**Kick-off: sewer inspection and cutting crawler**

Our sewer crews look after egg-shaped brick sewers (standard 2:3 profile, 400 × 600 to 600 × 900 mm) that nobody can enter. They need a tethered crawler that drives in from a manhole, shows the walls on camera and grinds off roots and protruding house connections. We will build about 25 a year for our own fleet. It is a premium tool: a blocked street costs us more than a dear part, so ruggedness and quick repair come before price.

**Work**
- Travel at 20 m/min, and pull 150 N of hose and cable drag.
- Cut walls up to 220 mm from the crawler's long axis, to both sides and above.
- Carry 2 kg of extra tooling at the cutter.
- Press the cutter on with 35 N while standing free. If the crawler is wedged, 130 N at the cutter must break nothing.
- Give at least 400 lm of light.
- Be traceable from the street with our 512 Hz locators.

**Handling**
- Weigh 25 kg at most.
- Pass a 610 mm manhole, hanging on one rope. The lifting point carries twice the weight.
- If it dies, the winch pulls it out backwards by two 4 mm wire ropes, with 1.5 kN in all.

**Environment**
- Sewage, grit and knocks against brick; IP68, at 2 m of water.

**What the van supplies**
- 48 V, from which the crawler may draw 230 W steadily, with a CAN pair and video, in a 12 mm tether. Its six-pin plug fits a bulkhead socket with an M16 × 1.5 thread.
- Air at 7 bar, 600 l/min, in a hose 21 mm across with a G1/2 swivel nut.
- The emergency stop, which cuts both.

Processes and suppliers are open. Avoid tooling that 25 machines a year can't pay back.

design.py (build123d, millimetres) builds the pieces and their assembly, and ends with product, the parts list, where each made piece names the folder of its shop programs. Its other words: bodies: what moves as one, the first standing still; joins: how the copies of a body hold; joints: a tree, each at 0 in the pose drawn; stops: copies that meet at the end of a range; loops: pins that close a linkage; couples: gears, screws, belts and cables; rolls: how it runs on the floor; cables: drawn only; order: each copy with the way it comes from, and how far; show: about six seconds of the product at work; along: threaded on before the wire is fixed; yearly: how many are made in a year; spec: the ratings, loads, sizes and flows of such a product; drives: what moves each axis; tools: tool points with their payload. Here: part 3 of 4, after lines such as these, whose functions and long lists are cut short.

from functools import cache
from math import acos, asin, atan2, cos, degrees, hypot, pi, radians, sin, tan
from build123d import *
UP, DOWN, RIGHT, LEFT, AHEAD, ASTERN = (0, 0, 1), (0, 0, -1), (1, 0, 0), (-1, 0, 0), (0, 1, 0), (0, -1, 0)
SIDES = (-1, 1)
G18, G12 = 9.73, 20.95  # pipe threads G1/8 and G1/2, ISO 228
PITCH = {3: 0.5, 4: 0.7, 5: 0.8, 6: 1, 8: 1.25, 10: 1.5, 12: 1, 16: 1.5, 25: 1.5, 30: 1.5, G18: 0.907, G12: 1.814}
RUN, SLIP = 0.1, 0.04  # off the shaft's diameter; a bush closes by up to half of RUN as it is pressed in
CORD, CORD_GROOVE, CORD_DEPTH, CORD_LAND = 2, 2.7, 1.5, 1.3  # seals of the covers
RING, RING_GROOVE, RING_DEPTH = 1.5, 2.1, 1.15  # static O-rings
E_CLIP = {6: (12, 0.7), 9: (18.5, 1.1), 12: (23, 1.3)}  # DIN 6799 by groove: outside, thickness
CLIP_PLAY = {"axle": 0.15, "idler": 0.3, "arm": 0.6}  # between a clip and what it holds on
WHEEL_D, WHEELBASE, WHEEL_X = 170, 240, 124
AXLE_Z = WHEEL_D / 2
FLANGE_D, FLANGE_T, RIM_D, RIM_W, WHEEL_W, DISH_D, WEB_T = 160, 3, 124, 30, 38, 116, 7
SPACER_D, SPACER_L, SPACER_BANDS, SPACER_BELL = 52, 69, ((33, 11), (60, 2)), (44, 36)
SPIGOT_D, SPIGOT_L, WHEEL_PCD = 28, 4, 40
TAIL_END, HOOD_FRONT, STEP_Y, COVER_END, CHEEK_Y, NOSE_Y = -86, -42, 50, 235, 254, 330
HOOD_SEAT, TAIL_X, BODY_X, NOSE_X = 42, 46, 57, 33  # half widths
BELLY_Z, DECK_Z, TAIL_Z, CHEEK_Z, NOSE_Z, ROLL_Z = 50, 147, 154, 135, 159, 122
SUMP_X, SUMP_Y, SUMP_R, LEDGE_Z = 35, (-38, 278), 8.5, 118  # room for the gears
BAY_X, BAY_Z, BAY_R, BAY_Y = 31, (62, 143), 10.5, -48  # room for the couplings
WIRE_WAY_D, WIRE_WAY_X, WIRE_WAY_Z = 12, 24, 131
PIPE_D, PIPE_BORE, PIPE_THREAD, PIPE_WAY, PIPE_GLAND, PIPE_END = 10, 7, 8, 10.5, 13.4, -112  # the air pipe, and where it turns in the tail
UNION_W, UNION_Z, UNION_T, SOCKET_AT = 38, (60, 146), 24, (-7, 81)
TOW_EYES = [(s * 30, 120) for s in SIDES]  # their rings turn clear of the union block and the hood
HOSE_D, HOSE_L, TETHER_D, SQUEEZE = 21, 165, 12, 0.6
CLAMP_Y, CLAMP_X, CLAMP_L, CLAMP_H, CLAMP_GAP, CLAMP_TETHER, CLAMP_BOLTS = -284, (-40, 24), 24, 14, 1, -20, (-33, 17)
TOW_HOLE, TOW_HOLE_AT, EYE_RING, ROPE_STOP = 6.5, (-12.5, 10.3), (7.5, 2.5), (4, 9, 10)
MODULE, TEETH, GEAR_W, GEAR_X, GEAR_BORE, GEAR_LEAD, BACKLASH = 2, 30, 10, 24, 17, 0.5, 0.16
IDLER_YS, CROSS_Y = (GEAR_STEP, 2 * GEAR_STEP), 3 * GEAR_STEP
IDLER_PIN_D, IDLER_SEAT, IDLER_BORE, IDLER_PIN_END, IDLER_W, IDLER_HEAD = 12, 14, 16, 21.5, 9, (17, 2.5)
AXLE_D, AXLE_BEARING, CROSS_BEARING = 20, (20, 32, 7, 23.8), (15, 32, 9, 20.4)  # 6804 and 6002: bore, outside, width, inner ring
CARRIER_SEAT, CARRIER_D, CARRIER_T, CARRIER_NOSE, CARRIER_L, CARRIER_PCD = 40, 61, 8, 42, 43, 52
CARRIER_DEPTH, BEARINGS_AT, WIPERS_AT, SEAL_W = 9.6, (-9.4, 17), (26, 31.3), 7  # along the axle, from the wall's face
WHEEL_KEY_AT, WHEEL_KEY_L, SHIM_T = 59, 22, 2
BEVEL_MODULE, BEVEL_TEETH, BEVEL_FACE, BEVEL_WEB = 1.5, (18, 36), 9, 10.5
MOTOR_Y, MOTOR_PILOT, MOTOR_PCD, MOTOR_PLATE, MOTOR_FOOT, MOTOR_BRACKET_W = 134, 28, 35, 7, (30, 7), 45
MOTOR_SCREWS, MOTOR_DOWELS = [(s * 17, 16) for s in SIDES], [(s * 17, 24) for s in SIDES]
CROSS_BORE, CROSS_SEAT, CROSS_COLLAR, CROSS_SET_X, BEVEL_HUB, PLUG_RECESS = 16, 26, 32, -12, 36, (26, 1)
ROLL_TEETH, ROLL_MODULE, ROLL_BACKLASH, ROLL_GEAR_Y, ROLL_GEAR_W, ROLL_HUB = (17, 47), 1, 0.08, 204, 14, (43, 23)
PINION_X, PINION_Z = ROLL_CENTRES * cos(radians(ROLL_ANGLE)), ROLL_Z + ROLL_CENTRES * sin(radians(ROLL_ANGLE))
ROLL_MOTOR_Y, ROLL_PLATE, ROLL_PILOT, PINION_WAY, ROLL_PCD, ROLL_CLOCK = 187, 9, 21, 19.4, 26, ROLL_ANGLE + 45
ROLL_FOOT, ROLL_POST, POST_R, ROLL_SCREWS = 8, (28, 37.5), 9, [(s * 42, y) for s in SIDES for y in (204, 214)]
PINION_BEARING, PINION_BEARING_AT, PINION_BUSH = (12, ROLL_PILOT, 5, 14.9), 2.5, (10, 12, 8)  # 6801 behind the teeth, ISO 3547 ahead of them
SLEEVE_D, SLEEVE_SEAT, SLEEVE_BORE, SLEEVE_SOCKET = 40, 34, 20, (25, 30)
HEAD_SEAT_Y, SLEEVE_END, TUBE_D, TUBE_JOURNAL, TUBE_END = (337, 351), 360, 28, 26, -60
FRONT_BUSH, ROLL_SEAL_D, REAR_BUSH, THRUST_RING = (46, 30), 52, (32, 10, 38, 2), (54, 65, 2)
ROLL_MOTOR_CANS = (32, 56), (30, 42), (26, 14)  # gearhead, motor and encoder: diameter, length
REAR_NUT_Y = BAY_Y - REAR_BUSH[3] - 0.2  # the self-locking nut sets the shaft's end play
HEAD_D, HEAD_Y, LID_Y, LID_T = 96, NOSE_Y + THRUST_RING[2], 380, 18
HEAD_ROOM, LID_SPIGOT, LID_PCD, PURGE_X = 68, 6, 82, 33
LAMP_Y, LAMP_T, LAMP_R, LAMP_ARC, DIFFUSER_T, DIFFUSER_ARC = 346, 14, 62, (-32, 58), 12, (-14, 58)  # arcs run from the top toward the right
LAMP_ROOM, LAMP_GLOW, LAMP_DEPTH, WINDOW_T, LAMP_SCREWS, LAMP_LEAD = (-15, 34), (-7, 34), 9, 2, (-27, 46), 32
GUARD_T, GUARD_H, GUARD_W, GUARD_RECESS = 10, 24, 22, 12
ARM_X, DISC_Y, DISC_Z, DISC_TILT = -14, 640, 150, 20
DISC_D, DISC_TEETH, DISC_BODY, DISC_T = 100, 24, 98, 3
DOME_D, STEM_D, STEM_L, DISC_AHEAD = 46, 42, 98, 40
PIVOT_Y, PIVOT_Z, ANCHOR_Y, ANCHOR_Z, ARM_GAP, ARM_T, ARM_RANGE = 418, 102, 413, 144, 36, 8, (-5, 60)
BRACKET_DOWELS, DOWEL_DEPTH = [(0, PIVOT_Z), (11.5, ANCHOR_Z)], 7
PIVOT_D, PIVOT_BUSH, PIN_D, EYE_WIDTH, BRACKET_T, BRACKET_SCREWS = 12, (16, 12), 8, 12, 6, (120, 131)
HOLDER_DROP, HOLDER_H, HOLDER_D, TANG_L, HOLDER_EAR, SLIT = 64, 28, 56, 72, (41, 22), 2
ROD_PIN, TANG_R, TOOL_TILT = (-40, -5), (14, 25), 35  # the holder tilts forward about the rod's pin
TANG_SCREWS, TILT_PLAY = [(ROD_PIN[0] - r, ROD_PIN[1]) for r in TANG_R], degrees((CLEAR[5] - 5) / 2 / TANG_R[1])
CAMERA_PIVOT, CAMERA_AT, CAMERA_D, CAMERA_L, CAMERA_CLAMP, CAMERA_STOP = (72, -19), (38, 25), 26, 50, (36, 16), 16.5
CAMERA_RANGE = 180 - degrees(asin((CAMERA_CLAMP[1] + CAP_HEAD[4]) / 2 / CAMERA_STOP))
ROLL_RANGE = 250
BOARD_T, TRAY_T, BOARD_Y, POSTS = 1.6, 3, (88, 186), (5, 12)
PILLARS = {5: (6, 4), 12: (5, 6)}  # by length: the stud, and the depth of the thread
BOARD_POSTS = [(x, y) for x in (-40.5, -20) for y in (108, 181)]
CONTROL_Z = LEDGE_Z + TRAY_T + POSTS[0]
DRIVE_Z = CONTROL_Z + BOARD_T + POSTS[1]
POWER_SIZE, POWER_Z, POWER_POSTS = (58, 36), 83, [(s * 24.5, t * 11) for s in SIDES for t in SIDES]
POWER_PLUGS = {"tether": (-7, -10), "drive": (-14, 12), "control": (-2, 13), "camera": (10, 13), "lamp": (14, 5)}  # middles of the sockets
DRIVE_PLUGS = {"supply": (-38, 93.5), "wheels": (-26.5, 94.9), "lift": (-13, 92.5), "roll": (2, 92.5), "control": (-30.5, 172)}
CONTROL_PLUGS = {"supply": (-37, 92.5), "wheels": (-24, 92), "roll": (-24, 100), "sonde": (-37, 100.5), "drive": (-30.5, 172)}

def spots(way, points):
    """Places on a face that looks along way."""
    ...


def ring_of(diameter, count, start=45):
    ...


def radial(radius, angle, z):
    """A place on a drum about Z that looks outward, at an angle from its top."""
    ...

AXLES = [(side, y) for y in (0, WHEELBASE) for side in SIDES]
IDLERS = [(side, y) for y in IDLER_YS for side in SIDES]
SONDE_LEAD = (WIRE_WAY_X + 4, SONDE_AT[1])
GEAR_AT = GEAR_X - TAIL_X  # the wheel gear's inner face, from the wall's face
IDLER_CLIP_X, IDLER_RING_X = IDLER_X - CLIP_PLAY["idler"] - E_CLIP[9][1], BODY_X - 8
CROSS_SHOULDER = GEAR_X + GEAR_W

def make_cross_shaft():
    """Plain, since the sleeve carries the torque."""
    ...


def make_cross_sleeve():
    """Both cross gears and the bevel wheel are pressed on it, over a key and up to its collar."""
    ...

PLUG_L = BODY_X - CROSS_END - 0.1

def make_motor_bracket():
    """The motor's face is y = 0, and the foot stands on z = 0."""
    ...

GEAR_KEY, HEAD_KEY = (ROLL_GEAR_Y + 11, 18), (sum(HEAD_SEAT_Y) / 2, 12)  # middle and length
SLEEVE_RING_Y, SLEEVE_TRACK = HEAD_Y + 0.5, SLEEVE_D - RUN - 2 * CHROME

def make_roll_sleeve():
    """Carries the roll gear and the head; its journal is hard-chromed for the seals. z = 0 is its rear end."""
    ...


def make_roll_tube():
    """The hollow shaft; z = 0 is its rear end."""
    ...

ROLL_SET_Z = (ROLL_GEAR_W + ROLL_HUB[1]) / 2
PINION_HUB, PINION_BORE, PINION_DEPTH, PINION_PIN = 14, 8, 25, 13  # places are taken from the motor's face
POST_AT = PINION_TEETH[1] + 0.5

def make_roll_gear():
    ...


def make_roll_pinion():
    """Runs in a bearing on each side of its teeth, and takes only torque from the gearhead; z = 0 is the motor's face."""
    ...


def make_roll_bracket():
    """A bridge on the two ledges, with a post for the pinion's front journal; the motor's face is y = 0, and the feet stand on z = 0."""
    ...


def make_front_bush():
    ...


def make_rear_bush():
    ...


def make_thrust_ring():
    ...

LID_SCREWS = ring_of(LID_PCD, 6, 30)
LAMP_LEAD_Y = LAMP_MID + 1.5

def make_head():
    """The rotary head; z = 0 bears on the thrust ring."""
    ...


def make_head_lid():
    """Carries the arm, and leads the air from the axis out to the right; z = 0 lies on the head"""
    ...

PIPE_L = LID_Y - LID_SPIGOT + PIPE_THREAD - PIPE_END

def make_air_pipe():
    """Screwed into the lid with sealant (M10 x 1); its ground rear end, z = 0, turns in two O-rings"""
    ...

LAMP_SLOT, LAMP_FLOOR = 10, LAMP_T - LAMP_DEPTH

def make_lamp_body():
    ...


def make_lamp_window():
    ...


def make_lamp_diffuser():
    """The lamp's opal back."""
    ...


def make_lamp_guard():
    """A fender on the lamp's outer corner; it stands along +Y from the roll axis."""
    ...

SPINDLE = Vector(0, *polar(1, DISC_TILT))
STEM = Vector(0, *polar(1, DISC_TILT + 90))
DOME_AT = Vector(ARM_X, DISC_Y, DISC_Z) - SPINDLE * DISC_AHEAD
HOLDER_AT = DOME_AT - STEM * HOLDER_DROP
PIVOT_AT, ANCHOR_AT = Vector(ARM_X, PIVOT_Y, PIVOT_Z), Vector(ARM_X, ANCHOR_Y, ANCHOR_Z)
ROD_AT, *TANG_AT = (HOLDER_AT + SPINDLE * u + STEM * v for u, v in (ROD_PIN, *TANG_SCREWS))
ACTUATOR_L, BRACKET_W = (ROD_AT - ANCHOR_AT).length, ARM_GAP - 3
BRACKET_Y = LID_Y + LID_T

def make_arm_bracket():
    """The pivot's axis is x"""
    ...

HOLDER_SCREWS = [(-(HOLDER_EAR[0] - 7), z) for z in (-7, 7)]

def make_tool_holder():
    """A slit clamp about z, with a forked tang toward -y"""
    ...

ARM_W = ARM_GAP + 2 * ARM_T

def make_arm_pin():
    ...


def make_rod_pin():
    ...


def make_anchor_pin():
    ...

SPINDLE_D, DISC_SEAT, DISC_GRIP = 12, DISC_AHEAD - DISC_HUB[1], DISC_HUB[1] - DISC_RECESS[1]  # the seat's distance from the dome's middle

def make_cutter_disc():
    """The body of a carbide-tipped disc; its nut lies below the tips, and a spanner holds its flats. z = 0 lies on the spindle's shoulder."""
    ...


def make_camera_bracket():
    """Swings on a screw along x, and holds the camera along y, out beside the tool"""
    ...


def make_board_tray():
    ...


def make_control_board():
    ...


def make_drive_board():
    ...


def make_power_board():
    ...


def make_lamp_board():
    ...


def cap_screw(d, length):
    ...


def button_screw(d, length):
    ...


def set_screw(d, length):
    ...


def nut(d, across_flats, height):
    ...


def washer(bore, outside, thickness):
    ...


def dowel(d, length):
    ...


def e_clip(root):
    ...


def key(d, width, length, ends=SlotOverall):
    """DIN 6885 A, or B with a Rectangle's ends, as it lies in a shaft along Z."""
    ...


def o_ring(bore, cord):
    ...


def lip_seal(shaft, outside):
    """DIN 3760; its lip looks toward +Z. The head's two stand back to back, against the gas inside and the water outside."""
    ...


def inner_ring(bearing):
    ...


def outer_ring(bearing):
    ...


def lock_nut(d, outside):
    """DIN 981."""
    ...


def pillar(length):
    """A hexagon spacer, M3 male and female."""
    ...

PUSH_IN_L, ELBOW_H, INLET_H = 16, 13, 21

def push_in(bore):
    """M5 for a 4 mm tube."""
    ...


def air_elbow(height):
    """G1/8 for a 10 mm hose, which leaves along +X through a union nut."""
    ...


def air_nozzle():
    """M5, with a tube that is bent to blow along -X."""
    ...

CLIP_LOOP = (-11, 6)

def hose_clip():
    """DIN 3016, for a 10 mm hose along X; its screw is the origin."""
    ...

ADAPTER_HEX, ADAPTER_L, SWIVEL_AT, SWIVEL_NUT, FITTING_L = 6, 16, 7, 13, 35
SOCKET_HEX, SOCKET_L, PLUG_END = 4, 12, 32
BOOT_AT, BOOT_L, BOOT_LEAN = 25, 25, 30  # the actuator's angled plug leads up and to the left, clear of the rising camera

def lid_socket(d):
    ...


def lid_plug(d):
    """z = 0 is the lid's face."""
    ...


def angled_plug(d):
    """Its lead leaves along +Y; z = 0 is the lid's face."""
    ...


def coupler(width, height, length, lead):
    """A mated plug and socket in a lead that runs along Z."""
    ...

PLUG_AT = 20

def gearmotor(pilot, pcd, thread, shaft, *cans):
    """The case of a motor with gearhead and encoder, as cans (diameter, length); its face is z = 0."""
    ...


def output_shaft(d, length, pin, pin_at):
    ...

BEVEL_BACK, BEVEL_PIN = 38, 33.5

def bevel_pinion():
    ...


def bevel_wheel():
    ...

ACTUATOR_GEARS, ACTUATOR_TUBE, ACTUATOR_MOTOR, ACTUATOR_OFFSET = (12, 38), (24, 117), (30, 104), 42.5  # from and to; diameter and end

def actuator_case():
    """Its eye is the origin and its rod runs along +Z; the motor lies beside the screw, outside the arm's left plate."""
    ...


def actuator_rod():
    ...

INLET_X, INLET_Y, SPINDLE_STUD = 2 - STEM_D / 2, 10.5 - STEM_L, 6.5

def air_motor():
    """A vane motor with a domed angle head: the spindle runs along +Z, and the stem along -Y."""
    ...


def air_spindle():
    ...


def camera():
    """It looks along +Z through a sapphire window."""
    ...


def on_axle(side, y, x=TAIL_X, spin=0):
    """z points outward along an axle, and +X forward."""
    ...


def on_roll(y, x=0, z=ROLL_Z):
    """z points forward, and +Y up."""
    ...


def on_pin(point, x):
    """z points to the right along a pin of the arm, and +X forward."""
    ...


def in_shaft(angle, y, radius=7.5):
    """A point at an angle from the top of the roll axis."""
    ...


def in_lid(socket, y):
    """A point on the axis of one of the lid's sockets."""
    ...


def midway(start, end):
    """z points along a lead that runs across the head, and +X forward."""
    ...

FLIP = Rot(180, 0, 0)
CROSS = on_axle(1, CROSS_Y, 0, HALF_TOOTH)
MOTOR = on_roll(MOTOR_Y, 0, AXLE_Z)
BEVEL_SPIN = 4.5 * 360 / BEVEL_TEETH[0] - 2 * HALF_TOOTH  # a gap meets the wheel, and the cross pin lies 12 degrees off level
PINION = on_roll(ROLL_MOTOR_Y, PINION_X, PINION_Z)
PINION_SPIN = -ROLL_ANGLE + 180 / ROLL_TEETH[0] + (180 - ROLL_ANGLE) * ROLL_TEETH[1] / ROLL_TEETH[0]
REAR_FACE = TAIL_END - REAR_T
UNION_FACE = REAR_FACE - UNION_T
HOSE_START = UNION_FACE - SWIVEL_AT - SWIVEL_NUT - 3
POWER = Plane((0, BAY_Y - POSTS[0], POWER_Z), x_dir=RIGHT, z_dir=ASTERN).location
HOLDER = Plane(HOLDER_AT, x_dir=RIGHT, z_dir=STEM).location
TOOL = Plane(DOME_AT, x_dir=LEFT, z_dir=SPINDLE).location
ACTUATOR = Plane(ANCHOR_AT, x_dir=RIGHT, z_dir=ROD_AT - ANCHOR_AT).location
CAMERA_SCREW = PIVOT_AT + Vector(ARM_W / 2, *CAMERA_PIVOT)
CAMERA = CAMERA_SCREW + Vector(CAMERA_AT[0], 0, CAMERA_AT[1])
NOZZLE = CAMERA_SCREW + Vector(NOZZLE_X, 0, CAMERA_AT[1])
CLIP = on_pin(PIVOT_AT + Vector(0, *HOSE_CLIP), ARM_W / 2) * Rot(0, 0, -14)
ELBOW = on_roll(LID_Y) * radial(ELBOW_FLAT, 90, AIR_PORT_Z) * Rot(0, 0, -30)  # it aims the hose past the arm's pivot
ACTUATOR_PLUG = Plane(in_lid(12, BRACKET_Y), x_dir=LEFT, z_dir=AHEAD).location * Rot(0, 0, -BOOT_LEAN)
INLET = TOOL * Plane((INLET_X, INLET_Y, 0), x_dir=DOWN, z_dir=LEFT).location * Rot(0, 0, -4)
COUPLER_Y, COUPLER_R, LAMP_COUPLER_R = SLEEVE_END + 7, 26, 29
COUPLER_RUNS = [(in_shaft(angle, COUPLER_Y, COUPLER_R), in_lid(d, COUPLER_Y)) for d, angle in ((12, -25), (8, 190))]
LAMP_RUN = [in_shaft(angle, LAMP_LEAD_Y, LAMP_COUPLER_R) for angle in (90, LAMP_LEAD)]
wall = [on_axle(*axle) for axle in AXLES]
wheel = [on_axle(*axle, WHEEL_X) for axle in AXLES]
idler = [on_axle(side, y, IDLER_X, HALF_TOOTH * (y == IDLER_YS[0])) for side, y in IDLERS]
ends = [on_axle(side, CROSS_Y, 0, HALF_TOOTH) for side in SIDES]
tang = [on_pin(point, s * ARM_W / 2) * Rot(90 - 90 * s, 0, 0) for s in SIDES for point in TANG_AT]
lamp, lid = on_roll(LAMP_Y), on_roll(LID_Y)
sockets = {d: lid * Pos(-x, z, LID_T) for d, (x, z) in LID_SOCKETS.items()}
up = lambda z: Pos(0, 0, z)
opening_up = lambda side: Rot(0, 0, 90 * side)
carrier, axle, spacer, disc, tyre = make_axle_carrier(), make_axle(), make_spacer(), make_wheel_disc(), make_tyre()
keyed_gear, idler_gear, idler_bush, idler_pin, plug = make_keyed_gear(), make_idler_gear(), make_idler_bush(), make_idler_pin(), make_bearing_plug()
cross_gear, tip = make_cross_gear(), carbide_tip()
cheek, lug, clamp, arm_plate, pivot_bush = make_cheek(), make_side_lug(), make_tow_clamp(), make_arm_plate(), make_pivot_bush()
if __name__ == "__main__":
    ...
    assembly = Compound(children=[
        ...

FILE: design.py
        *[place * up(-6 + RING_GROOVE / 2) * o_ring(37.5, RING) for place in wall],  # Carrier ring
        *[place * Pos(x, y, CARRIER_T - 4.2) * cap_screw(4, 10) for place in wall for x, y in ring_of(CARRIER_PCD, 4)],  # Carrier screw
        *[place * up(z) * outer_ring(AXLE_BEARING) for place in wall for z in BEARINGS_AT],  # Axle bearing outer
        *[place * up(z) * inner_ring(AXLE_BEARING) for place in wall for z in BEARINGS_AT],  # Axle bearing inner
        *[place * up(z + 0.5 + CORD_GROOVE / 2) * o_ring(AXLE_D, CORD) for place in wall for z in WIPERS_AT],  # Axle ring
        *[place * up(CARRIER_L - SEAL_W) * lip_seal(AXLE_D, AXLE_BEARING[1]) for place in wall],  # Axle seal
        *[place * axle for place in wall],  # Axle
        *[place * up(GEAR_AT + GEAR_W / 2) * Rot(0, 0, turn) * key(GEAR_BORE, 5, GEAR_W, Rectangle) for place in wall for turn in (0, 180)],  # Gear key
        *[on_axle(*at, GEAR_X) * keyed_gear for at in AXLES],  # Keyed gear
        *[place * up(GEAR_AT - CLIP_PLAY["axle"] - E_CLIP[12][1]) * opening_up(side) * e_clip(12) for place, (side, _) in zip(wall, AXLES)],  # Axle clip
        *[place * up(WHEEL_KEY_AT) * key(AXLE_D, 6, WHEEL_KEY_L) for place in wall],  # Wheel key
        *[place * up(-SPACER_L) * spacer for place in wheel],  # Spacer
        *[place * disc for place in wheel],  # Wheel disc
        *[place * tyre for place in wheel],  # Tyre
        *[place * Pos(x, y, WEB_T) * cap_screw(6, 16) for place in wheel for x, y in ring_of(WHEEL_PCD, 4)],  # Wheel screw
        *[place * up(WEB_T) * washer(8.4, 16, 1.6) for place in wheel],  # Hub washer
        *[place * up(WEB_T + 1.6) * cap_screw(8, 25) for place in wheel],  # Hub screw

        *[on_axle(*at, IDLER_PIN_END) * idler_pin for at in IDLERS],  # Idler pin
        *[on_axle(*at, IDLER_RING_X + RING_GROOVE / 2) * o_ring(11.5, RING) for at in IDLERS],  # Idler ring
        *[place * idler_gear for place in idler],  # Idler gear
        *[place * up(IDLER_W) * idler_bush for place in idler],  # Idler bush
        *[on_axle(side, y, IDLER_CLIP_X) * opening_up(side) * e_clip(9) for side, y in IDLERS],  # Idler clip
        CROSS * make_cross_shaft(),  # Cross shaft-1
        CROSS * key(CROSS_SEAT, 6, 2 * CROSS_SHOULDER, Rectangle),  # Cross key-1
        CROSS * make_cross_sleeve(),  # Cross sleeve-1
        CROSS * radial((CROSS_BORE - SLIP) / 2 + 8, 180, CROSS_SET_X) * set_screw(5, 8),  # Cross set screw-1
        *[end * up(GEAR_X) * cross_gear for end in ends],  # Cross gear
        CROSS * bevel_wheel(),  # Bevel wheel-1
        *[end * up(CROSS_SHOULDER) * washer(15, 21, SHIM_T) for end in ends],  # Cross shim
        *[end * up(CROSS_SHOULDER + SHIM_T) * outer_ring(CROSS_BEARING) for end in ends],  # Cross bearing outer
        *[end * up(CROSS_SHOULDER + SHIM_T) * inner_ring(CROSS_BEARING) for end in ends],  # Cross bearing inner
        *[end * up(BODY_X - PLUG_L) * plug for end in ends],  # Bearing plug
        *[end * up(BODY_X - PLUG_L + 5 + RING_GROOVE / 2) * o_ring(29.5, RING) for end in ends],  # Plug ring
        Pos(0, MOTOR_Y, BELLY_Z) * make_motor_bracket(),  # Motor bracket-1
        *[Pos(x, MOTOR_Y + y, BELLY_Z + MOTOR_FOOT[1]) * cap_screw(4, 14) for x, y in MOTOR_SCREWS],  # Motor bracket screw
        *[Pos(x, MOTOR_Y + y, BELLY_Z - 6) * dowel(4, 12) for x, y in MOTOR_DOWELS],  # Motor bracket dowel
        MOTOR * gearmotor(MOTOR_PILOT, MOTOR_PCD, 4, 12, (42, 70), (40, 71), (30, 14)),  # Drive motor-1
        MOTOR * Rot(0, 0, -BEVEL_SPIN) * output_shaft(12, 24, 4, CROSS_Y - BEVEL_PIN - MOTOR_Y),  # Drive motor shaft-1
        *[MOTOR * Pos(x, y, MOTOR_PLATE) * cap_screw(4, 12) for x, y in ring_of(MOTOR_PCD, 4)],  # Drive motor screw
        MOTOR * up(CROSS_Y - MOTOR_Y) * Rot(0, 0, -BEVEL_SPIN) * FLIP * bevel_pinion(),  # Bevel pinion-1
        MOTOR * Rot(0, 0, -BEVEL_SPIN) * radial(-10, 0, CROSS_Y - BEVEL_PIN - MOTOR_Y) * dowel(4, 20),  # Bevel pin-1

        on_roll(NOSE_Y - 2 * SEAL_W - 0.5 - FRONT_BUSH[1]) * make_front_bush(),  # Front bush-1
        *[on_roll(NOSE_Y - 0.5 - SEAL_W) * facing * lip_seal(SLEEVE_D, ROLL_SEAL_D) for facing in (FLIP, Location())],  # Roll seal
        on_roll(BAY_Y) * FLIP * make_rear_bush(),  # Rear bush-1
        on_roll(ROLL_GEAR_Y) * make_roll_sleeve(),  # Roll sleeve-1
        on_roll(TUBE_END) * make_roll_tube(),  # Roll tube-1
        on_roll(REAR_NUT_Y) * FLIP * nut(25, 30, 8),  # Rear nut-1
        on_roll(GEAR_KEY[0]) * key(SLEEVE_SEAT, 5, GEAR_KEY[1]),  # Roll gear key-1
        on_roll(HEAD_KEY[0]) * key(SLEEVE_SEAT, 5, HEAD_KEY[1]),  # Roll key-1
        on_roll(ROLL_GEAR_Y) * make_roll_gear(),  # Roll gear-1
        on_roll(ROLL_GEAR_Y) * radial((SLEEVE_SEAT - SLIP) / 2 + 5, 0, ROLL_SET_Z) * set_screw(4, 5),  # Gear set screw-1
        Pos(0, ROLL_MOTOR_Y, LEDGE_Z) * make_roll_bracket(),  # Roll bracket-1
        *[Pos(x, y, LEDGE_Z + ROLL_FOOT) * cap_screw(4, 16) for x, y in ROLL_SCREWS],  # Roll bracket screw
        PINION * Rot(0, 0, 135 - ROLL_CLOCK) * gearmotor(ROLL_PILOT, ROLL_PCD, 3, PINION_BORE, *ROLL_MOTOR_CANS),  # Roll motor-1
        PINION * Rot(0, 0, PINION_SPIN) * output_shaft(PINION_BORE, 24, 3, PINION_PIN),  # Roll motor shaft-1
        *[PINION * Pos(-x, z, ROLL_PLATE) * cap_screw(3, 14) for x, z in ring_of(ROLL_PCD, 4, ROLL_CLOCK)],  # Roll motor screw
        PINION * Rot(0, 0, PINION_SPIN) * make_roll_pinion(),  # Roll pinion-1
        PINION * Rot(0, 0, PINION_SPIN) * radial(-PINION_HUB / 2, 0, PINION_PIN) * dowel(3, PINION_HUB),  # Pinion pin-1
        PINION * up(PINION_BEARING_AT) * outer_ring(PINION_BEARING),  # Pinion bearing outer-1
        PINION * up(PINION_BEARING_AT) * inner_ring(PINION_BEARING),  # Pinion bearing inner-1
        PINION * up(POST_AT) * washer(*PINION_BUSH),  # Pinion bush-1

        on_roll(NOSE_Y) * make_thrust_ring(),  # Thrust ring-1
        on_roll(SLEEVE_RING_Y + RING_GROOVE / 2) * o_ring(37.5, RING),  # Sleeve ring-1
        on_roll(HEAD_Y) * make_head(),  # Head-1
        on_roll(HEAD_SEAT_Y[1]) * lock_nut(30, 45),  # Head nut-1
        lid * make_head_lid(),  # Head lid-1
        lid * up(-4.3 + RING_GROOVE / 2) * o_ring(65.5, RING),  # Lid ring-1
        *[lid * Pos(x, y, LID_T - 6) * cap_screw(5, 20) for x, y in LID_SCREWS],  # Lid screw
        on_roll(PIPE_END) * make_air_pipe(),  # Air pipe-1
        ELBOW * air_elbow(ELBOW_H),  # Air elbow-1
        on_roll(BRACKET_Y, PURGE_X) * push_in(0),  # Purge valve-1
        sockets[12] * lid_socket(12),  # Actuator socket-1
        ACTUATOR_PLUG * angled_plug(12),  # Actuator plug-1
        sockets[8] * lid_socket(8),  # Camera socket-1
        sockets[8] * lid_plug(8),  # Camera plug-1
        *[midway(*run) * coupler(11, 6, 14, 3.6) for run in COUPLER_RUNS],  # Head coupler
        midway(*LAMP_RUN) * coupler(4.4, 3.6, 10, 2.1),  # Lamp coupler-1
        lamp * make_lamp_body(),  # Lamp body-1
        lamp * up(LAMP_FLOOR) * make_lamp_board(),  # Lamp board-1
        lamp * up(LAMP_T - WINDOW_T) * make_lamp_window(),  # Lamp window-1
        lamp * up(-DIFFUSER_T) * make_lamp_diffuser(),  # Lamp diffuser-1
        lamp * up((LAMP_T - GUARD_T) / 2) * Rot(0, 0, LAMP_SCREWS[1]) * make_lamp_guard(),  # Lamp guard-1
        lamp * radial(LAMP_R - 4, LAMP_SCREWS[0], LAMP_T / 2) * cap_screw(3, 16),  # Lamp screw-1
        lamp * radial(LAMP_R + 4, LAMP_SCREWS[1], LAMP_T / 2) * cap_screw(3, 25),  # Guard screw-1

        Pos(PIVOT_AT) * make_arm_bracket(),  # Arm bracket-1
        *[on_roll(BRACKET_Y + BRACKET_T, ARM_X, z) * cap_screw(6, 16) for z in BRACKET_SCREWS],  # Arm bracket screw
        *[on_roll(BRACKET_Y - 5, ARM_X + x, z) * dowel(5, 10) for x, z in BRACKET_DOWELS],  # Arm bracket dowel
        *[on_pin(PIVOT_AT, s * BRACKET_W / 2) * Rot(90 - 90 * s, 0, 0) * pivot_bush for s in SIDES],  # Pivot bush
        *[on_pin(PIVOT_AT, x) * arm_plate for x in (-ARM_W / 2, ARM_GAP / 2)],  # Arm plate

        on_pin(PIVOT_AT, -ARM_W / 2) * make_arm_pin(),  # Arm pin-1
        on_pin(PIVOT_AT, ARM_W / 2 + CLIP_PLAY["arm"]) * Rot(0, 0, 90) * e_clip(9),  # Arm pin clip-1
        HOLDER * make_tool_holder(),  # Tool holder-1
        *[place * washer(5.3, 10, 1) for place in tang],  # Holder washer
        *[place * up(1) * cap_screw(5, 20) for place in tang],  # Holder screw
        *[HOLDER * place * cap_screw(5, 20) for place in spots(ASTERN, [(x, -HOLDER_EAR[1] / 2, z) for x, z in HOLDER_SCREWS])],  # Pinch screw
        ACTUATOR * actuator_case(),  # Lift actuator-1
        ACTUATOR * actuator_rod(),  # Lift rod-1
        on_pin(ANCHOR_AT, -BRACKET_W / 2) * make_anchor_pin(),  # Anchor pin-1
        on_pin(ROD_AT, -ARM_W / 2) * make_rod_pin(),  # Rod pin-1
        *[on_pin(point, x + CLIP_PLAY["arm"]) * Rot(0, 0, -90) * e_clip(6) for point, x in ((ANCHOR_AT, BRACKET_W / 2), (ROD_AT, ARM_W / 2))],  # Actuator clip
        TOOL * air_motor(),  # Air motor-1
        INLET * air_elbow(INLET_H),  # Air inlet-1
        CLIP * hose_clip(),  # Hose clip-1
        CLIP * up(2) * button_screw(4, 8),  # Clip screw-1
        TOOL * air_spindle(),  # Air motor spindle-1
        TOOL * up(DISC_SEAT + 4.5) * key(SPINDLE_D, 4, 8),  # Disc key-1
        TOOL * up(DISC_SEAT) * make_cutter_disc(),  # Cutter disc-1
        *[TOOL * up(DISC_AHEAD - DISC_T / 2) * Rot(0, 0, 360 * k / DISC_TEETH) * tip for k in range(DISC_TEETH)],  # Carbide tip
        TOOL * up(DISC_SEAT + DISC_GRIP) * nut(10, 16, 5),  # Disc nut-1
        Pos(CAMERA_SCREW) * make_camera_bracket(),  # Camera bracket-1
        on_pin(CAMERA_SCREW, 0) * Pos(0, -CAMERA_STOP) * cap_screw(4, 6),  # Tilt stop-1
        on_pin(CAMERA_SCREW, 8) * washer(6.4, 12, 0.5),  # Camera washer-1
        on_pin(CAMERA_SCREW, 8.6) * cap_screw(6, 20),  # Camera screw-1
        on_pin(CAMERA_SCREW, -ARM_T) * FLIP * nut(6, 10, 3.2),  # Camera nut-1
        on_roll(CAMERA.Y, CAMERA.X, CAMERA.Z) * camera(),  # Camera-1
        Pos(CAMERA + Vector(0, 0, (CAMERA_D - SLIP) / 2 + 5)) * set_screw(4, 5),  # Camera set screw-1
        on_roll(NOZZLE.Y + CAMERA_CLAMP[1] / 2, NOZZLE.X, NOZZLE.Z) * air_nozzle(),  # Air nozzle-1
        on_roll(NOZZLE.Y - CAMERA_CLAMP[1] / 2, NOZZLE.X, NOZZLE.Z) * FLIP * push_in(2),  # Nozzle fitting-1

        up(LEDGE_Z) * make_board_tray(),  # Board tray-1
        up(CONTROL_Z) * make_control_board(),  # Control board-1
        up(DRIVE_Z) * make_drive_board(),  # Drive board-1
        POWER * make_power_board(),  # Power board-1
        *[place * pillar(POSTS[0]) for place in [Pos(x, y, LEDGE_Z + TRAY_T) for x, y in BOARD_POSTS] + [POWER * Pos(x, y, -POSTS[0]) for x, y in POWER_POSTS]],  # Short pillar
        *[Pos(x, y, CONTROL_Z + BOARD_T) * pillar(POSTS[1]) for x, y in BOARD_POSTS],  # Long pillar
        *[place * cap_screw(3, 5) for place in [Pos(x, y, DRIVE_Z + BOARD_T) for x, y in BOARD_POSTS] + [POWER * Pos(x, y, BOARD_T) for x, y in POWER_POSTS]],  # Board screw
    ])


# ================================================================ product
def made(name, material, finish, **more):
    return {name: {"folder": name.lower().replace(" ", "_"), "material": material, "finish": finish, **more}}


def bought(what, *names, **more):
    return {name: {"bought": what, **more} for name in names}


def thread(male, d, start, end, at=(0, 0), pitch=None):
    return {"male": male, "d": d, "pitch": pitch or PITCH[d], "from": [*at, start], "to": [*at, end]}


def copies(name, first, last=None):
    return [f"{name}-{k}" for k in range(first, (last or first) + 1)]


def one(*names):
    return [f"{name}-1" for name in names]


ALUMINIUM, STAINLESS, TURNED_STAINLESS, BRASS, BRONZE = "aluminium 6061-T6", "stainless steel 304", "stainless steel 316", "brass C360", "phosphor bronze"
GEAR_STEEL, ALLOY_STEEL, HARD_ANODISED = "case-hardening steel 16MnCr5", "alloy steel 42CrMo4", "#77736a anodised aluminium"
A2, NBR = {"finish": "stainless steel", "material": STAINLESS}, {"finish": "black rubber", "material": "rubber NBR"}
STEEL, HARDENED, NICKEL = {"finish": "steel", "material": "steel C45"}, {"finish": "steel", "material": "bearing steel 100Cr6"}, {"finish": "nickel", "material": BRASS}
PLASTIC = {"finish": "black plastic", "material": "PA6"}
DRIVE_MOTOR = "DC gear motor 48 V 150 W, planetary 64:1, with encoder, reinforced output bearings and a cross-drilled shaft"
ROLL_MOTOR = "DC gear motor 48 V 20 W, planetary 531:1, with multi-turn absolute encoder and a cross-drilled shaft"
LIFT_ACTUATOR = "linear actuator with parallel motor, 48 V 25 W, 900 N, stroke 50 mm, 152 mm closed, self-locking, IP68, with end switches and potentiometer"
AIR_MOTOR = "air motor with angle head, 6 bar 460 W, 4400 rpm, with a non-return valve"

PIECES = {
    **made("Housing", ALUMINIUM, HARD_ANODISED), **made("Belly plate", ALUMINIUM, HARD_ANODISED), **made("Top cover", ALUMINIUM, HARD_ANODISED),
    **made("Left side plate", ALUMINIUM, HARD_ANODISED), **made("Right side plate", ALUMINIUM, HARD_ANODISED), **made("Crown", BRASS, "brass"), **made("Cheek", "acetal (POM)", "white plastic"),
    **made("Lifting block", STAINLESS, "stainless steel"), **made("Valve cap", TURNED_STAINLESS, "stainless steel"), **made("Rear plate", STAINLESS, "stainless steel"),
    **made("Union block", BRASS, "brass"), **made("Lantern ring", BRONZE, "bronze"), **made("Hood", STAINLESS, "#8f8675 stainless steel"), **made("Side lug", STAINLESS, "stainless steel"), **made("Tow clamp", ALUMINIUM, "aluminium"),
    **made("Axle carrier", ALUMINIUM, HARD_ANODISED), **made("Axle", TURNED_STAINLESS, "stainless steel"), **made("Spacer", ALUMINIUM, "aluminium"),
    **made("Wheel disc", ALUMINIUM, "aluminium"), **made("Tyre", "rubber NR", "black rubber"),
    **made("Keyed gear", GEAR_STEEL, "steel"), **made("Idler gear", GEAR_STEEL, "steel"), **made("Idler bush", BRONZE, "bronze"), **made("Idler pin", TURNED_STAINLESS, "stainless steel"),
    **made("Cross shaft", ALLOY_STEEL, "steel"), **made("Cross sleeve", ALLOY_STEEL, "steel"), **made("Cross gear", GEAR_STEEL, "steel"), **made("Bearing plug", ALUMINIUM, "aluminium"), **made("Motor bracket", ALUMINIUM, "aluminium"),
    **made("Roll sleeve", TURNED_STAINLESS, "stainless steel"), **made("Roll tube", STAINLESS, "stainless steel"), **made("Roll gear", GEAR_STEEL, "steel"), **made("Roll pinion", GEAR_STEEL, "steel"),
    **made("Roll bracket", ALUMINIUM, "aluminium"), **made("Front bush", BRONZE, "bronze"), **made("Rear bush", BRONZE, "bronze"), **made("Thrust ring", BRONZE, "bronze"),
    **made("Head", ALUMINIUM, "aluminium"), **made("Lamp body", ALUMINIUM, "#e07818 anodised aluminium"),
    **made("Head lid", ALUMINIUM, "aluminium", threads=[thread(False, PIPE_D, -LID_SPIGOT, PIPE_THREAD + 1.5 - LID_SPIGOT, pitch=1)]),
    **made("Air pipe", TURNED_STAINLESS, "stainless steel", threads=[thread(True, PIPE_D, PIPE_L, PIPE_L - PIPE_THREAD - 2, pitch=1)]),
    **made("Lamp board", "FR4", "white plastic"), **made("Lamp window", "acrylic", "clear"), **made("Lamp diffuser", "acrylic", "#fff8e0 plastic"), **made("Lamp guard", "acetal (POM)", "#d83a14 plastic"),
    **made("Arm bracket", ALUMINIUM, "aluminium"), **made("Pivot bush", BRONZE, "bronze"), **made("Arm plate", ALUMINIUM, HARD_ANODISED), **made("Tool holder", ALUMINIUM, "aluminium"),
    **made("Arm pin", TURNED_STAINLESS, "stainless steel"), **made("Rod pin", BRONZE, "bronze"), **made("Anchor pin", BRONZE, "bronze"),
    **made("Cutter disc", ALLOY_STEEL, "#b5a578 steel"), **made("Camera bracket", ALUMINIUM, "aluminium"), **made("Board tray", "aluminium 5052-H32", "aluminium"),
    **made("Control board", "FR4", "green plastic"), **made("Drive board", "FR4", "green plastic"), **made("Power board", "FR4", "green plastic"),

    **bought("ISO4762 M3x5", "Board screw"), **bought("ISO4762 M3x10", "Sonde screw", **A2), **bought("ISO4762 M3x14", "Roll motor screw"), **bought("ISO4762 M3x16", "Lamp screw", **A2),
    **bought("ISO4762 M3x25", "Guard screw", **A2), **bought("ISO4762 M4x10", "Cover screw", "Crown screw", "Carrier screw", **A2), **bought("ISO4762 M4x12", "Drive motor screw"), **bought("ISO4762 M4x16", "Roll bracket screw"),
    **bought("ISO4762 M4x14", "Motor bracket screw"), **bought("ISO4762 M4x16", "Belly screw", **A2),
    **bought("ISO4762 M4x25", "Rear plate screw", "Union screw", **A2), **bought("ISO4762 M4x6", "Tilt stop", **A2), **bought("ISO4762 M5x20", "Lid screw", "Holder screw", "Pinch screw", **A2), **bought("ISO4762 M5x25", "Cheek screw", **A2),
    **bought("ISO4762 M5x30", "Clamp screw", **A2), **bought("ISO4762 M6x20", "Camera screw", **A2), **bought("ISO4762 M6x16", "Side plate screw", "Arm bracket screw", "Wheel screw", **A2),
    **bought("ISO4762 M8x25", "Hub screw", **A2), **bought("ISO7380 M4x8", "Hood screw", "Clip screw", **A2), **bought("ISO7380 M5x6", "Lug screw", **A2),
    **bought("ISO7380 M5x12", "Lifting block screw", **A2), **bought("ISO4017 M6x12", "Hood bolt", **A2),
    **bought("ISO4026 M4x5", "Gear set screw", "Camera set screw", **A2), **bought("ISO4032 M5", "Clamp nut", **A2), **bought("ISO4035 M6", "Camera nut", **A2), **bought("ISO4035 M10", "Disc nut", **A2),
    **bought("ISO7089 M8", "Hub washer", **A2), **bought("ISO7089 M5", "Holder washer", **A2), **bought("DIN137 M6", "Camera washer", **A2), **bought("shim DIN 988 15x21x2", "Cross shim", **STEEL),
    **bought("ISO4026 M5x8", "Cross set screw"), **bought("ISO2338 4x12", "Motor bracket dowel"), **bought("ISO2338 4x16", "Belly dowel", **A2), **bought("ISO2338 5x10", "Arm bracket dowel", **A2),
    **bought("hardened dowel pin ISO 8734 4 x 20", "Bevel pin", **HARDENED), **bought("hardened dowel pin ISO 8734 3 x 14", "Pinion pin", **HARDENED),
    **bought("DIN6799 12", "Axle clip"), **bought("DIN6799 9", "Idler clip"), **bought("DIN6799 9", "Arm pin clip", **A2), **bought("DIN6799 6", "Actuator clip", **A2),
    **bought("parallel key DIN 6885 B 5x5x10", "Gear key", **STEEL), **bought("parallel key DIN 6885 A 6x6x22", "Wheel key", **A2), **bought("parallel key DIN 6885 B 6x6x68, cut from key steel", "Cross key", **STEEL),
    **bought("parallel key DIN 6885 A 5x5x18", "Roll gear key", **STEEL), **bought("parallel key DIN 6885 A 5x5x12", "Roll key", **STEEL), **bought("parallel key DIN 6885 A 4x4x8", "Disc key", **A2),
    **bought("hexagon nut M25 x 1.5, 30 across flats, with a locking patch", "Rear nut", **STEEL, threads=[thread(False, 25, 0, 8)]), **bought("lock nut DIN 981 KM6, self-locking", "Head nut", **STEEL, threads=[thread(False, 30, 0, 7)]),
    **{name: {"bought": f"hexagon spacer M3 x {length}, male and female", **NICKEL, "threads": [thread(True, 3, 0, -PILLARS[length][0]), thread(False, 3, length, length - PILLARS[length][1])]}
       for name, length in zip(("Short pillar", "Long pillar"), POSTS)},
    **bought("forged eye bolt M5", "Tow eye", **A2, threads=[thread(True, 5, 0, -7)]),
    **bought("swaged stop for 4 mm wire rope", "Rope stop", **A2),
    **bought("BEARING 6804", "Axle bearing outer", "Axle bearing inner"), **bought("BEARING 6002", "Cross bearing outer", "Cross bearing inner"),
    **bought("BEARING 6801", "Pinion bearing outer", "Pinion bearing inner"), **bought("wrapped bush ISO 3547 10x12x8, PTFE-lined", "Pinion bush", finish="bronze", material=BRONZE),
    **bought("ORING 37.5x1.5", "Carrier ring", "Sleeve ring"), **bought("ORING 20x2", "Axle ring"), **bought("ORING 29.5x1.5", "Plug ring"), **bought("ORING 65.5x1.5", "Lid ring"),
    **bought("ORING 11.5x1.5", "Idler ring"), **bought("ORING 10x2", "Pipe ring"), **bought("ORING 17x1.5", "Socket ring"),
    **bought("O-ring 243 x 2, NBR", "Belly seal", **NBR), **bought("O-ring 162 x 2, NBR", "Cover seal", **NBR), **bought("O-ring 88 x 2, NBR", "Rear seal", **NBR),
    **bought("rotary shaft lip seal DIN 3760 AS 20x32x7, with a dust lip, NBR", "Axle seal", **NBR), **bought("rotary shaft lip seal DIN 3760 40x52x7, NBR", "Roll seal", **NBR),
    **bought("gas fill valve M8, with a bonded seal", "Fill valve", **NICKEL, threads=[thread(True, 8, 0, -8), thread(True, 8, 8.5, 3, pitch=1)]),
    **bought("relief valve M8, 0.5 bar, with a bonded seal", "Relief valve", **A2, threads=[thread(True, 8, 0, -8)]),
    **bought("panel socket M12 x 1, 5 pins, 60 V 4 A, IP68, with its O-ring", "Actuator socket", **NICKEL, threads=[thread(True, 12, 0, -8), thread(True, 12, SOCKET_L, SOCKET_HEX)]),
    **bought("panel socket M8 x 1, 4 pins, IP68, with its O-ring", "Camera socket", **NICKEL, threads=[thread(True, 8, 0, -8, pitch=1), thread(True, 8, SOCKET_L, SOCKET_HEX, pitch=1)]),
    **{name: {"bought": f"moulded {form} plug M{d} x 1, {pins} pins, IP68", **PLASTIC, "threads": [thread(False, d, SOCKET_HEX + 1.5, SOCKET_L, pitch=1)]}
       for name, form, d, pins in (("Actuator plug", "angled", 12, 5), ("Camera plug", "straight", 8, 4))},
    **bought("keyed wire-to-wire connector, 5 ways, 100 V 2 A", "Head coupler", **PLASTIC), **bought("keyed wire-to-wire connector, 2 ways, 1 A", "Lamp coupler", **PLASTIC),
    **bought("sealing grommet 2 x 6.8 x 8, NBR", "Grommet", **NBR),
    **bought("swivelling elbow G1/8 with a union nut for 10 mm hose, and its sealing ring", "Air elbow", **NICKEL, threads=[thread(True, G18, 0, -6)]),
    **bought("long swivelling elbow G1/8 with a union nut for 10 mm hose, and its sealing ring", "Air inlet", **NICKEL, threads=[thread(True, G18, 0, -6)]),
    **bought("hose clip DIN 3016, 10 mm", "Hose clip", **A2),
    **{name: {"bought": what, **NICKEL, "threads": [thread(True, 5, 0, -4)]} for name, what in (
        ("Purge valve", "push-in non-return valve M5 for 4 mm tube, with its sealing ring"), ("Nozzle fitting", "push-in fitting M5 for 4 mm tube, with its sealing ring"), ("Air nozzle", "bendable blow nozzle M5, 0.8 mm jet"))},
    **bought("adapter G1/2 with a 60 degree cone, with a bonded seal", "Hose adapter", **A2, threads=[thread(True, G12, 0, -9), thread(True, G12, ADAPTER_L, ADAPTER_HEX)]),
    **bought("crimp hose fitting with a swivel nut G1/2", "Hose fitting", **A2, threads=[thread(False, G12, 0, ADAPTER_L - SWIVEL_AT)]), **bought("air hose 13 x 21, 20 bar", "Air hose", **NBR),
    **bought("underwater bulkhead socket M16 x 1.5, 6 pins, 10 A, with its O-ring", "Tether socket", **A2, threads=[thread(True, 16, 0, -9)]),
    **bought("underwater plug, 6 pins, 10 A, with a locking sleeve", "Tether plug", finish="#e8dc3c plastic", material="PA6", grams=25),
    **bought("locating sonde 512 Hz, 12 V 0.5 W, potted", "Sonde", finish="#b8a838 plastic", material="ABS", grams=25),
    **bought("pipe camera 1080p with a ring of LEDs, 280 lm, 12 V 3 W, IP68, with a sapphire window", "Camera", finish="blackened steel", material=STAINLESS, grams=90),
    **bought("bevel gear pair, module 1.5, 18 and 36 teeth, hardened", "Bevel pinion", "Bevel wheel", **STEEL),
    **bought(DRIVE_MOTOR, "Drive motor", finish="blackened steel", grams=950, threads=[thread(False, 4, 0, -8, at) for at in ring_of(MOTOR_PCD, 4)]),
    **bought(DRIVE_MOTOR, "Drive motor shaft", finish="steel", grams=40),
    **bought(ROLL_MOTOR, "Roll motor", finish="blackened steel", grams=420, threads=[thread(False, 3, 0, -8, at) for at in ring_of(ROLL_PCD, 4)]),
    **bought(ROLL_MOTOR, "Roll motor shaft", finish="steel", grams=15),
    **bought(LIFT_ACTUATOR, "Lift actuator", finish="blackened steel", material=STAINLESS, grams=590),
    **bought(LIFT_ACTUATOR, "Lift rod", **A2, grams=60),
    **bought(AIR_MOTOR, "Air motor", **A2, grams=950,
             threads=[{**thread(False, G18, 0, 0), "from": [INLET_X, INLET_Y, 0], "to": [INLET_X + 8, INLET_Y, 0]}]),
    **bought(AIR_MOTOR, "Air motor spindle", **A2, grams=70, threads=[thread(True, 10, DISC_SEAT + DISC_GRIP + SPINDLE_STUD, DISC_SEAT + DISC_GRIP - 0.5)]),
    **bought("tungsten carbide saw tip K30, 5.5 x 5 x 3, ground and pre-tinned", "Carbide tip", finish="steel"),
}

WHEELS = ["rear left wheel", "rear right wheel", "front left wheel", "front right wheel"]
IDLER_NAMES = ["rear left idler", "rear right idler", "front left idler", "front right idler"]
BODIES = {
    "frame": one("Housing"),
    **{name: [f"{piece}-{k}" for piece in ("Axle", "Keyed gear", "Axle clip", "Wheel key", "Spacer", "Wheel disc", "Tyre", "Hub washer", "Hub screw")]
       + copies("Gear key", 2 * k - 1, 2 * k) + copies("Axle bearing inner", 2 * k - 1, 2 * k) + copies("Wheel screw", 4 * k - 3, 4 * k) for k, name in enumerate(WHEELS, 1)},
    **{name: [f"Idler gear-{k}", f"Idler bush-{k}"] for k, name in enumerate(IDLER_NAMES, 1)},
    "cross shaft": one("Cross shaft", "Cross key", "Cross sleeve", "Cross set screw", "Bevel wheel") + copies("Cross gear", 1, 2) + copies("Cross shim", 1, 2) + copies("Cross bearing inner", 1, 2),
    "drive pinion": one("Drive motor shaft", "Bevel pinion", "Bevel pin"),
    "roll pinion": one("Roll motor shaft", "Roll pinion", "Pinion pin", "Pinion bearing inner"),
    "head": one("Head", "Roll sleeve", "Roll tube", "Rear nut", "Roll gear", "Gear set screw", "Thrust ring", "Sleeve ring", "Head nut", "Head lid", "Lid ring", "Air pipe", "Air elbow", "Lamp body",
                "Lamp board", "Lamp window", "Lamp diffuser", "Lamp guard", "Lamp screw", "Guard screw", "Arm bracket", "Anchor pin", "Actuator clip", "Roll key", "Roll gear key",
                "Purge valve", "Actuator socket", "Actuator plug", "Camera socket", "Camera plug", "Lamp coupler")
    + copies("Lid screw", 1, 6) + copies("Head coupler", 1, 2) + copies("Arm bracket screw", 1, 2) + copies("Arm bracket dowel", 1, 2) + copies("Pivot bush", 1, 2) + ["Grommet-2"],
    "arm": copies("Arm plate", 1, 2) + one("Arm pin", "Arm pin clip", "Rod pin", "Camera screw", "Camera washer", "Camera nut", "Tilt stop", "Hose clip", "Clip screw") + ["Actuator clip-2"],
    "holder": one("Tool holder") + copies("Holder screw", 1, 4) + copies("Holder washer", 1, 4) + copies("Pinch screw", 1, 2),
    "actuator": one("Lift actuator"),
    "actuator rod": one("Lift rod"),
    "tool": one("Air motor", "Air inlet"),
    "cutter": one("Air motor spindle", "Disc key", "Cutter disc", "Disc nut") + copies("Carbide tip", 1, DISC_TEETH),
    "camera": one("Camera bracket", "Camera", "Camera set screw", "Air nozzle", "Nozzle fitting"),
}

JOINS = [
    *[[f"Idler pin-{k}", "Housing-1", "press"] for k in range(1, 5)], *[[f"Idler bush-{k}", f"Idler gear-{k}", "press"] for k in range(1, 5)],
    *[[f"Axle bearing inner-{k}", f"Axle-{(k + 1) // 2}", "press"] for k in range(1, 9)],
    *[[f"Axle seal-{k}", f"Axle carrier-{k}", "press"] for k in range(1, 5)], *[[f"Tyre-{k}", f"Wheel disc-{k}", "overmould"] for k in range(1, 5)],
    *[join for k in (1, 2) for join in ([f"Cross bearing inner-{k}", "Cross shaft-1", "press"], [f"Cross bearing outer-{k}", "Housing-1", "press"],
                                        [f"Cross gear-{k}", "Cross sleeve-1", "press"], [f"Roll seal-{k}", "Housing-1", "press"],
                                        [f"Motor bracket dowel-{k}", "Belly plate-1", "press"], [f"Arm bracket dowel-{k}", "Head lid-1", "press"], [f"Pivot bush-{k}", "Arm bracket-1", "press"],
                                        [f"Belly dowel-{k}", "Belly plate-1", "press"], [f"Side lug-{k}", "Hood-1", "weld"], [f"Tow clamp-{k}", "Air hose-1", "clamp"])],  # the lugs are TIG fillet welded
    ["Front bush-1", "Housing-1", "press"], ["Rear bush-1", "Housing-1", "press"], ["Roll tube-1", "Roll sleeve-1", "press"], ["Bevel wheel-1", "Cross sleeve-1", "press"],
    ["Pinion bearing inner-1", "Roll pinion-1", "press"], ["Pinion bush-1", "Roll bracket-1", "press"],
    *[[tip, "Cutter disc-1", "braze"] for tip in copies("Carbide tip", 1, DISC_TEETH)],
    ["Bevel pin-1", "Bevel pinion-1", "press"], ["Bevel pin-1", "Drive motor shaft-1", "press"], ["Pinion pin-1", "Roll pinion-1", "press"],
    ["Grommet-1", "Housing-1", "press"], ["Grommet-2", "Head-1", "press"], ["Air hose-1", "Hose fitting-1", "crimp"],
    ["Air pipe-1", "Head lid-1", "glue"], ["Rear nut-1", "Roll tube-1", "glue"],  # anaerobic thread sealant, and the nut's locking patch
    ["Tether plug-1", "Tether socket-1", "press"],  # it is plugged in, and its locking sleeve screwed on
    ["Lamp board-1", "Lamp body-1", "glue"], ["Lamp window-1", "Lamp body-1", "glue"], ["Lamp diffuser-1", "Lamp body-1", "glue"],  # window and diffuser are bonded all round
]


def hinge(name, on, moves, at, axis, **more):
    return {"name": name, "type": "hinge", "on": on, "moves": moves, "at": list(at), "axis": list(axis), **more}


JOINTS = [
    hinge("wheel drive", "frame", "cross shaft", (0, CROSS_Y, AXLE_Z), RIGHT),
    *[hinge(name, "frame", name, (side * WHEEL_X, y, AXLE_Z), RIGHT) for name, (side, y) in zip(WHEELS, AXLES)],
    *[hinge(name, "frame", name, (side * GEAR_X, y, AXLE_Z), RIGHT) for name, (side, y) in zip(IDLER_NAMES, IDLERS)],
    hinge("drive pinion", "frame", "drive pinion", (0, MOTOR_Y, AXLE_Z), AHEAD),
    hinge("head roll", "frame", "head", (0, NOSE_Y, ROLL_Z), AHEAD, range=[-ROLL_RANGE, ROLL_RANGE]),
    hinge("roll pinion", "frame", "roll pinion", (PINION_X, ROLL_MOTOR_Y, PINION_Z), AHEAD),
    hinge("arm lift", "head", "arm", PIVOT_AT, RIGHT, range=list(ARM_RANGE)),
    hinge("actuator swing", "head", "actuator", ANCHOR_AT, RIGHT),
    {"name": "actuator stroke", "type": "slide", "on": "actuator", "moves": "actuator rod", "at": list(ROD_AT), "axis": list((ROD_AT - ANCHOR_AT).normalized())},
    hinge("tool tilt", "arm", "holder", ROD_AT, RIGHT, range=[-TOOL_TILT - TILT_PLAY, TILT_PLAY], holds_by=["Tool holder-1", "Arm plate-1"]),  # tilted and lifted, the rim reaches 247 from the roll axis
    hinge("tool swivel", "holder", "tool", HOLDER_AT, STEM, holds_by=["Tool holder-1", "Air motor-1"]),  # past a quarter turn the air hose is led round the other side
    hinge("spindle", "tool", "cutter", DOME_AT, SPINDLE),
    hinge("camera tilt", "arm", "camera", CAMERA_SCREW, RIGHT, range=[-CAMERA_RANGE, CAMERA_RANGE], holds_by=["Camera bracket-1", "Arm plate-2"]),
]

COUPLES = [
    {"follows": "drive pinion", "drive": "wheel drive", "ratio": BEVEL_TEETH[1] / BEVEL_TEETH[0], "between": ["Bevel pinion-1", "Bevel wheel-1"]},
    *[{"follows": follows, "drive": drive, "ratio": -1, "between": between} for k in (1, 2) for follows, drive, between in (
        (WHEELS[k + 1], "wheel drive", [f"Keyed gear-{k + 2}", f"Cross gear-{k}"]),
        (IDLER_NAMES[k + 1], "wheel drive", [f"Idler gear-{k + 2}", f"Cross gear-{k}"]),
        (IDLER_NAMES[k - 1], IDLER_NAMES[k + 1], [f"Idler gear-{k}", f"Idler gear-{k + 2}"]),
        (WHEELS[k - 1], IDLER_NAMES[k - 1], [f"Keyed gear-{k}", f"Idler gear-{k}"]))],
    {"follows": "roll pinion", "drive": "head roll", "ratio": -ROLL_TEETH[1] / ROLL_TEETH[0], "between": ["Roll pinion-1", "Roll gear-1"]},
]

DRIVES = [
    {"joint": "wheel drive", "by": one("Drive motor", "Drive motor shaft"), "rated": 15, "peak": 28, "speed": 326},  # 0.18 N m x 128 x 0.68; 54.4 rpm is 29 m/min on the tread, and 21.5 on the tyre's outer edge
    {"joint": "head roll", "by": one("Roll motor", "Roll motor shaft"), "rated": 21, "peak": 32, "speed": 24},  # the gearhead's 8 and 12 N m x 47 / 17
    {"joint": "arm lift", "by": one("Lift actuator", "Lift rod"), "rated": 29, "peak": 38, "speed": 10},  # 900 and 1200 N on a lever of 33.5 mm or more; 153 to 198 mm between its eyes
    {"joint": "spindle", "by": one("Air motor", "Air motor spindle"), "rated": 2, "peak": 4, "speed": 26400},
]


def lead(d, finish, *way):
    """A cable along straight runs, bent round each corner; a body's name holds for the corners after it."""
    corners, body = [], "frame"
    for item in way:
        body = item if isinstance(item, str) else body
        corners += [] if isinstance(item, str) else [(body, Vector(item))]
    runs = [b - a for (_, a), (_, b) in zip(corners, corners[1:])]
    turns = [0, *(tan(radians(a.get_angle(b)) / 2) for a, b in zip(runs, runs[1:])), 0]
    room = [run.length / max(a + b, 0.01) for run, a, b in zip(runs, turns, turns[1:])]
    through = [(*corners[0], runs[0])]
    for k, (body, corner) in enumerate(corners[1:-1], 1):
        reach = 0.97 * min(room[k - 1], room[k], 4.5 * d) * turns[k]
        through += [(body, corner - runs[k - 1].normalized() * reach, runs[k - 1])] * (reach > 0.5) + [(body, corner + runs[k].normalized() * reach, runs[k])]
    through.append((*corners[-1], runs[-1]))
    return {"d": d, "finish": finish, "through": [[body, [round(v, 2) for v in point], [round(v, 3) for v in heading.normalized()]] for body, point, heading in through]}


def power(plug, y=BAY_Y - POSTS[0] - BOARD_T - 2):
    return POWER_PLUGS[plug][0], y, POWER_Z + POWER_PLUGS[plug][1]


def drive(plug, y=None):
    return DRIVE_PLUGS[plug][0], y or DRIVE_PLUGS[plug][1], DRIVE_Z + BOARD_T + 3.5


def control(plug, y=None, z=CONTROL_Z + BOARD_T + 3.5):
    return CONTROL_PLUGS[plug][0], y or CONTROL_PLUGS[plug][1], z


def wire_way(side, y, x=0, z=0):
    return side * WIRE_WAY_X + x, y, WIRE_WAY_Z + z


def tow_eye(k):
    return TOW_EYES[k][0], REAR_FACE - 2 * EYE_RING[0] - 4, TOW_EYES[k][1]


def tow_hole(side, y):
    return side * TOW_HOLE_AT[1], CLAMP_Y + y, ROLL_Z + TOW_HOLE_AT[0]


spot = lambda place, *point: (place * Pos(*point)).position
ROLL_MOTOR_END, YELLOW = ROLL_MOTOR_Y - sum(length for _, length in ROLL_MOTOR_CANS), "#e8dc3c plastic"

# Supply, all from the surface, where a latching stop button cuts the 48 V and vents the air:
#   48 V 6 A    tether -> power board (6.3 A fuse, surge diode) -> drive board; the supply gives 8 A for two seconds, and trips beyond that
#   12 V        three 0.6 A converters on the power board -> one each for the control board 0.11 A, the camera 0.25 A and the lamp 0.16 A
#   12 V        converter on the drive board -> gate drivers, shunt amplifier and current limits
#   5 V, 3.3 V  regulators on the control board -> encoders; processor and sensors
#   air 7 bar   black hose -> union block -> pipe in the hollow shaft -> head lid -> hose -> air motor, which gets 6 bar at 600 l/min; a 0.8 mm jet clears the camera
# Loads; each bridge brakes its motor at rest:
#   drive motor 3.2 A, cut at 6   MOSFET bridge 1 of the drive board, by a four-way plug unlike the supply's; its encoder -> control board; its heat leaves through the belly plate
#   roll motor 0.6 A, fuse 1 A    bridge 2; its absolute encoder, which keeps the range without power -> control board
#   lift 0.5 A, fuse 1 A          bridge 3; its potentiometer -> drive board -> control board; its end switches are its own
#   camera 280 lm, lamp 165 lm    power board; the video pair goes straight up the tether
#   sonde                         transistor on the control board, which also carries the pressure and tilt sensors and the CAN link
CABLES = [
    lead(TETHER_D, YELLOW, (SOCKET_AT[0], UNION_FACE - PLUG_AT - 46, SOCKET_AT[1]), (SOCKET_AT[0], -210, SOCKET_AT[1]), (0, -250, ROLL_Z + CLAMP_TETHER), (0, -340, ROLL_Z + CLAMP_TETHER), (0, -470, 8), (0, -640, 8)),
    lead(HOSE_D, "black rubber", (0, HOSE_START - HOSE_L, ROLL_Z), (0, -360, ROLL_Z), (0, -490, 26), (0, -640, 26)),
    lead(6, YELLOW, tow_eye(1), (36, -146, 116), (33, -215, 100), tow_hole(1, 34), tow_hole(1, CLAMP_L / 2 + 3)),  # the sleeve on the right tow rope
    # both wire ropes are spliced to their eyes and run unbroken to the winch; their swaged stops hold only the clamp
    lead(4, "steel", tow_hole(1, CLAMP_L / 2 + 3), tow_hole(1, -45), (16, -350, ROLL_Z + TOW_HOLE_AT[0]), (16, -480, 8), (16, -640, 8)),
    lead(4, "steel", tow_eye(0), tow_hole(-1, 22), tow_hole(-1, -45), (-16, -350, ROLL_Z + TOW_HOLE_AT[0]), (-16, -480, 8), (-16, -640, 8)),
    lead(8, YELLOW, (-12, CLAMP_Y + CLAMP_L / 2, 99), (-14, -243, 99), (-60, -243, 106), (-60, -296, 102), (-16, -290, 108)),
    lead(5, "grey plastic", (SOCKET_AT[0], UNION_FACE + 9, SOCKET_AT[1]), (SOCKET_AT[0], TAIL_END + 10, SOCKET_AT[1]), (24, -78, 92), (24, -80, 67), (SOCKET_AT[0], -78, 68), power("tether")),  # a loop lets the rear plate come off
    lead(3.5, "red plastic", power("drive"), power("drive", -80), wire_way(-1, -80, -1, 2), wire_way(-1, 66, -1, 2), drive("supply", 84), drive("supply")),
    lead(3, "grey plastic", power("control"), power("control", -72), wire_way(-1, -72, -1, -2), wire_way(-1, 68, -1, -2), control("supply", 82), control("supply")),
    lead(3.5, "red plastic", drive("wheels"), drive("wheels", 70), (-17, 70, 109), (-16, 30, 106), (-10, 5, 102.5)),
    lead(2.5, "grey plastic", control("wheels"), control("wheels", 76), (-21, 76, 107), (-21, -14, 107), (-9, -14, 97)),
    lead(2.5, "red plastic", drive("roll"), drive("roll", 66), (PINION_X, 66, PINION_Z + 7), (PINION_X, ROLL_MOTOR_END, PINION_Z + 7)),
    lead(2, "grey plastic", control("roll"), control("roll", z=137.5), (-19, 69, 140), (PINION_X - 5, 69, 140), (PINION_X - 5, ROLL_MOTOR_END, 140)),
    lead(1.5, "grey plastic", control("drive"), control("drive", BOARD_Y[1] + 1.5), drive("control", BOARD_Y[1] + 1.5), drive("control")),
    lead(2, "grey plastic", (*SONDE_LEAD, DECK_Z), wire_way(1, SONDE_LEAD[1], 3), wire_way(1, 70, 3), (12, 76, 139), (-18, 76, 139), control("sonde", 88, 137.5), control("sonde", z=137.5), control("sonde")),
    lead(3.5, "black rubber", drive("lift"), drive("lift", 73), wire_way(1, 73, 0, 3), wire_way(1, -74, 0, 3), in_shaft(-25, -74), in_shaft(-25, TUBE_END + 2), "head", in_shaft(-25, SLEEVE_END - 6), in_shaft(-25, COUPLER_Y),
         *COUPLER_RUNS[0], in_lid(12, BRACKET_Y - 8)),
    lead(3.5, "black rubber", "head", *(spot(ACTUATOR_PLUG, 0, BOOT_L + out, BOOT_AT) for out in (0, 16)), "actuator", (-22, 436, 177),
         *(spot(ACTUATOR, -ACTUATOR_OFFSET / 2, -(ACTUATOR_MOTOR[0] + 1) / 2 - out, ACTUATOR_GEARS[0] + 10) for out in (16, 0))),  # an arch over the anchor pin takes the actuator's swing
    lead(3.5, "black rubber", power("camera"), power("camera", -74), in_shaft(190, -74), in_shaft(190, TUBE_END + 2), "head", in_shaft(190, SLEEVE_END - 6), in_shaft(190, COUPLER_Y),
         *COUPLER_RUNS[1], in_lid(8, BRACKET_Y - 8)),
    lead(3.5, "black rubber", "head", in_lid(8, BRACKET_Y + PLUG_END), in_lid(8, BRACKET_Y + PLUG_END + 12), (26, 440, 86), (42, 420, 88), (48, 424, 112), "camera", CAMERA - Vector(0, CAMERA_L / 2 + 10, 0), CAMERA - Vector(0, CAMERA_L / 2, 0)),  # with a loop for the tilt
    lead(2, "red plastic", power("lamp"), power("lamp", -68), in_shaft(90, -70, 20), in_shaft(90, -74), in_shaft(90, TUBE_END + 2), "head", in_shaft(90, SLEEVE_END - 6), in_shaft(90, COUPLER_Y), in_shaft(90, COUPLER_Y, LAMP_COUPLER_R),
         *LAMP_RUN, in_shaft(LAMP_LEAD, LAMP_LEAD_Y, 54)),
    lead(10, "black rubber", "head", spot(ELBOW, 8, 0, ELBOW_H), spot(ELBOW, 60, 0, ELBOW_H), "arm", spot(CLIP, -72, CLIP_LOOP[0] - 8, 24), spot(CLIP, -22, *CLIP_LOOP), spot(CLIP, 10, *CLIP_LOOP),
         spot(CLIP, 34, CLIP_LOOP[0] - 3, 14), "tool", spot(INLET, 42, 0, INLET_H), spot(INLET, 8, 0, INLET_H)),
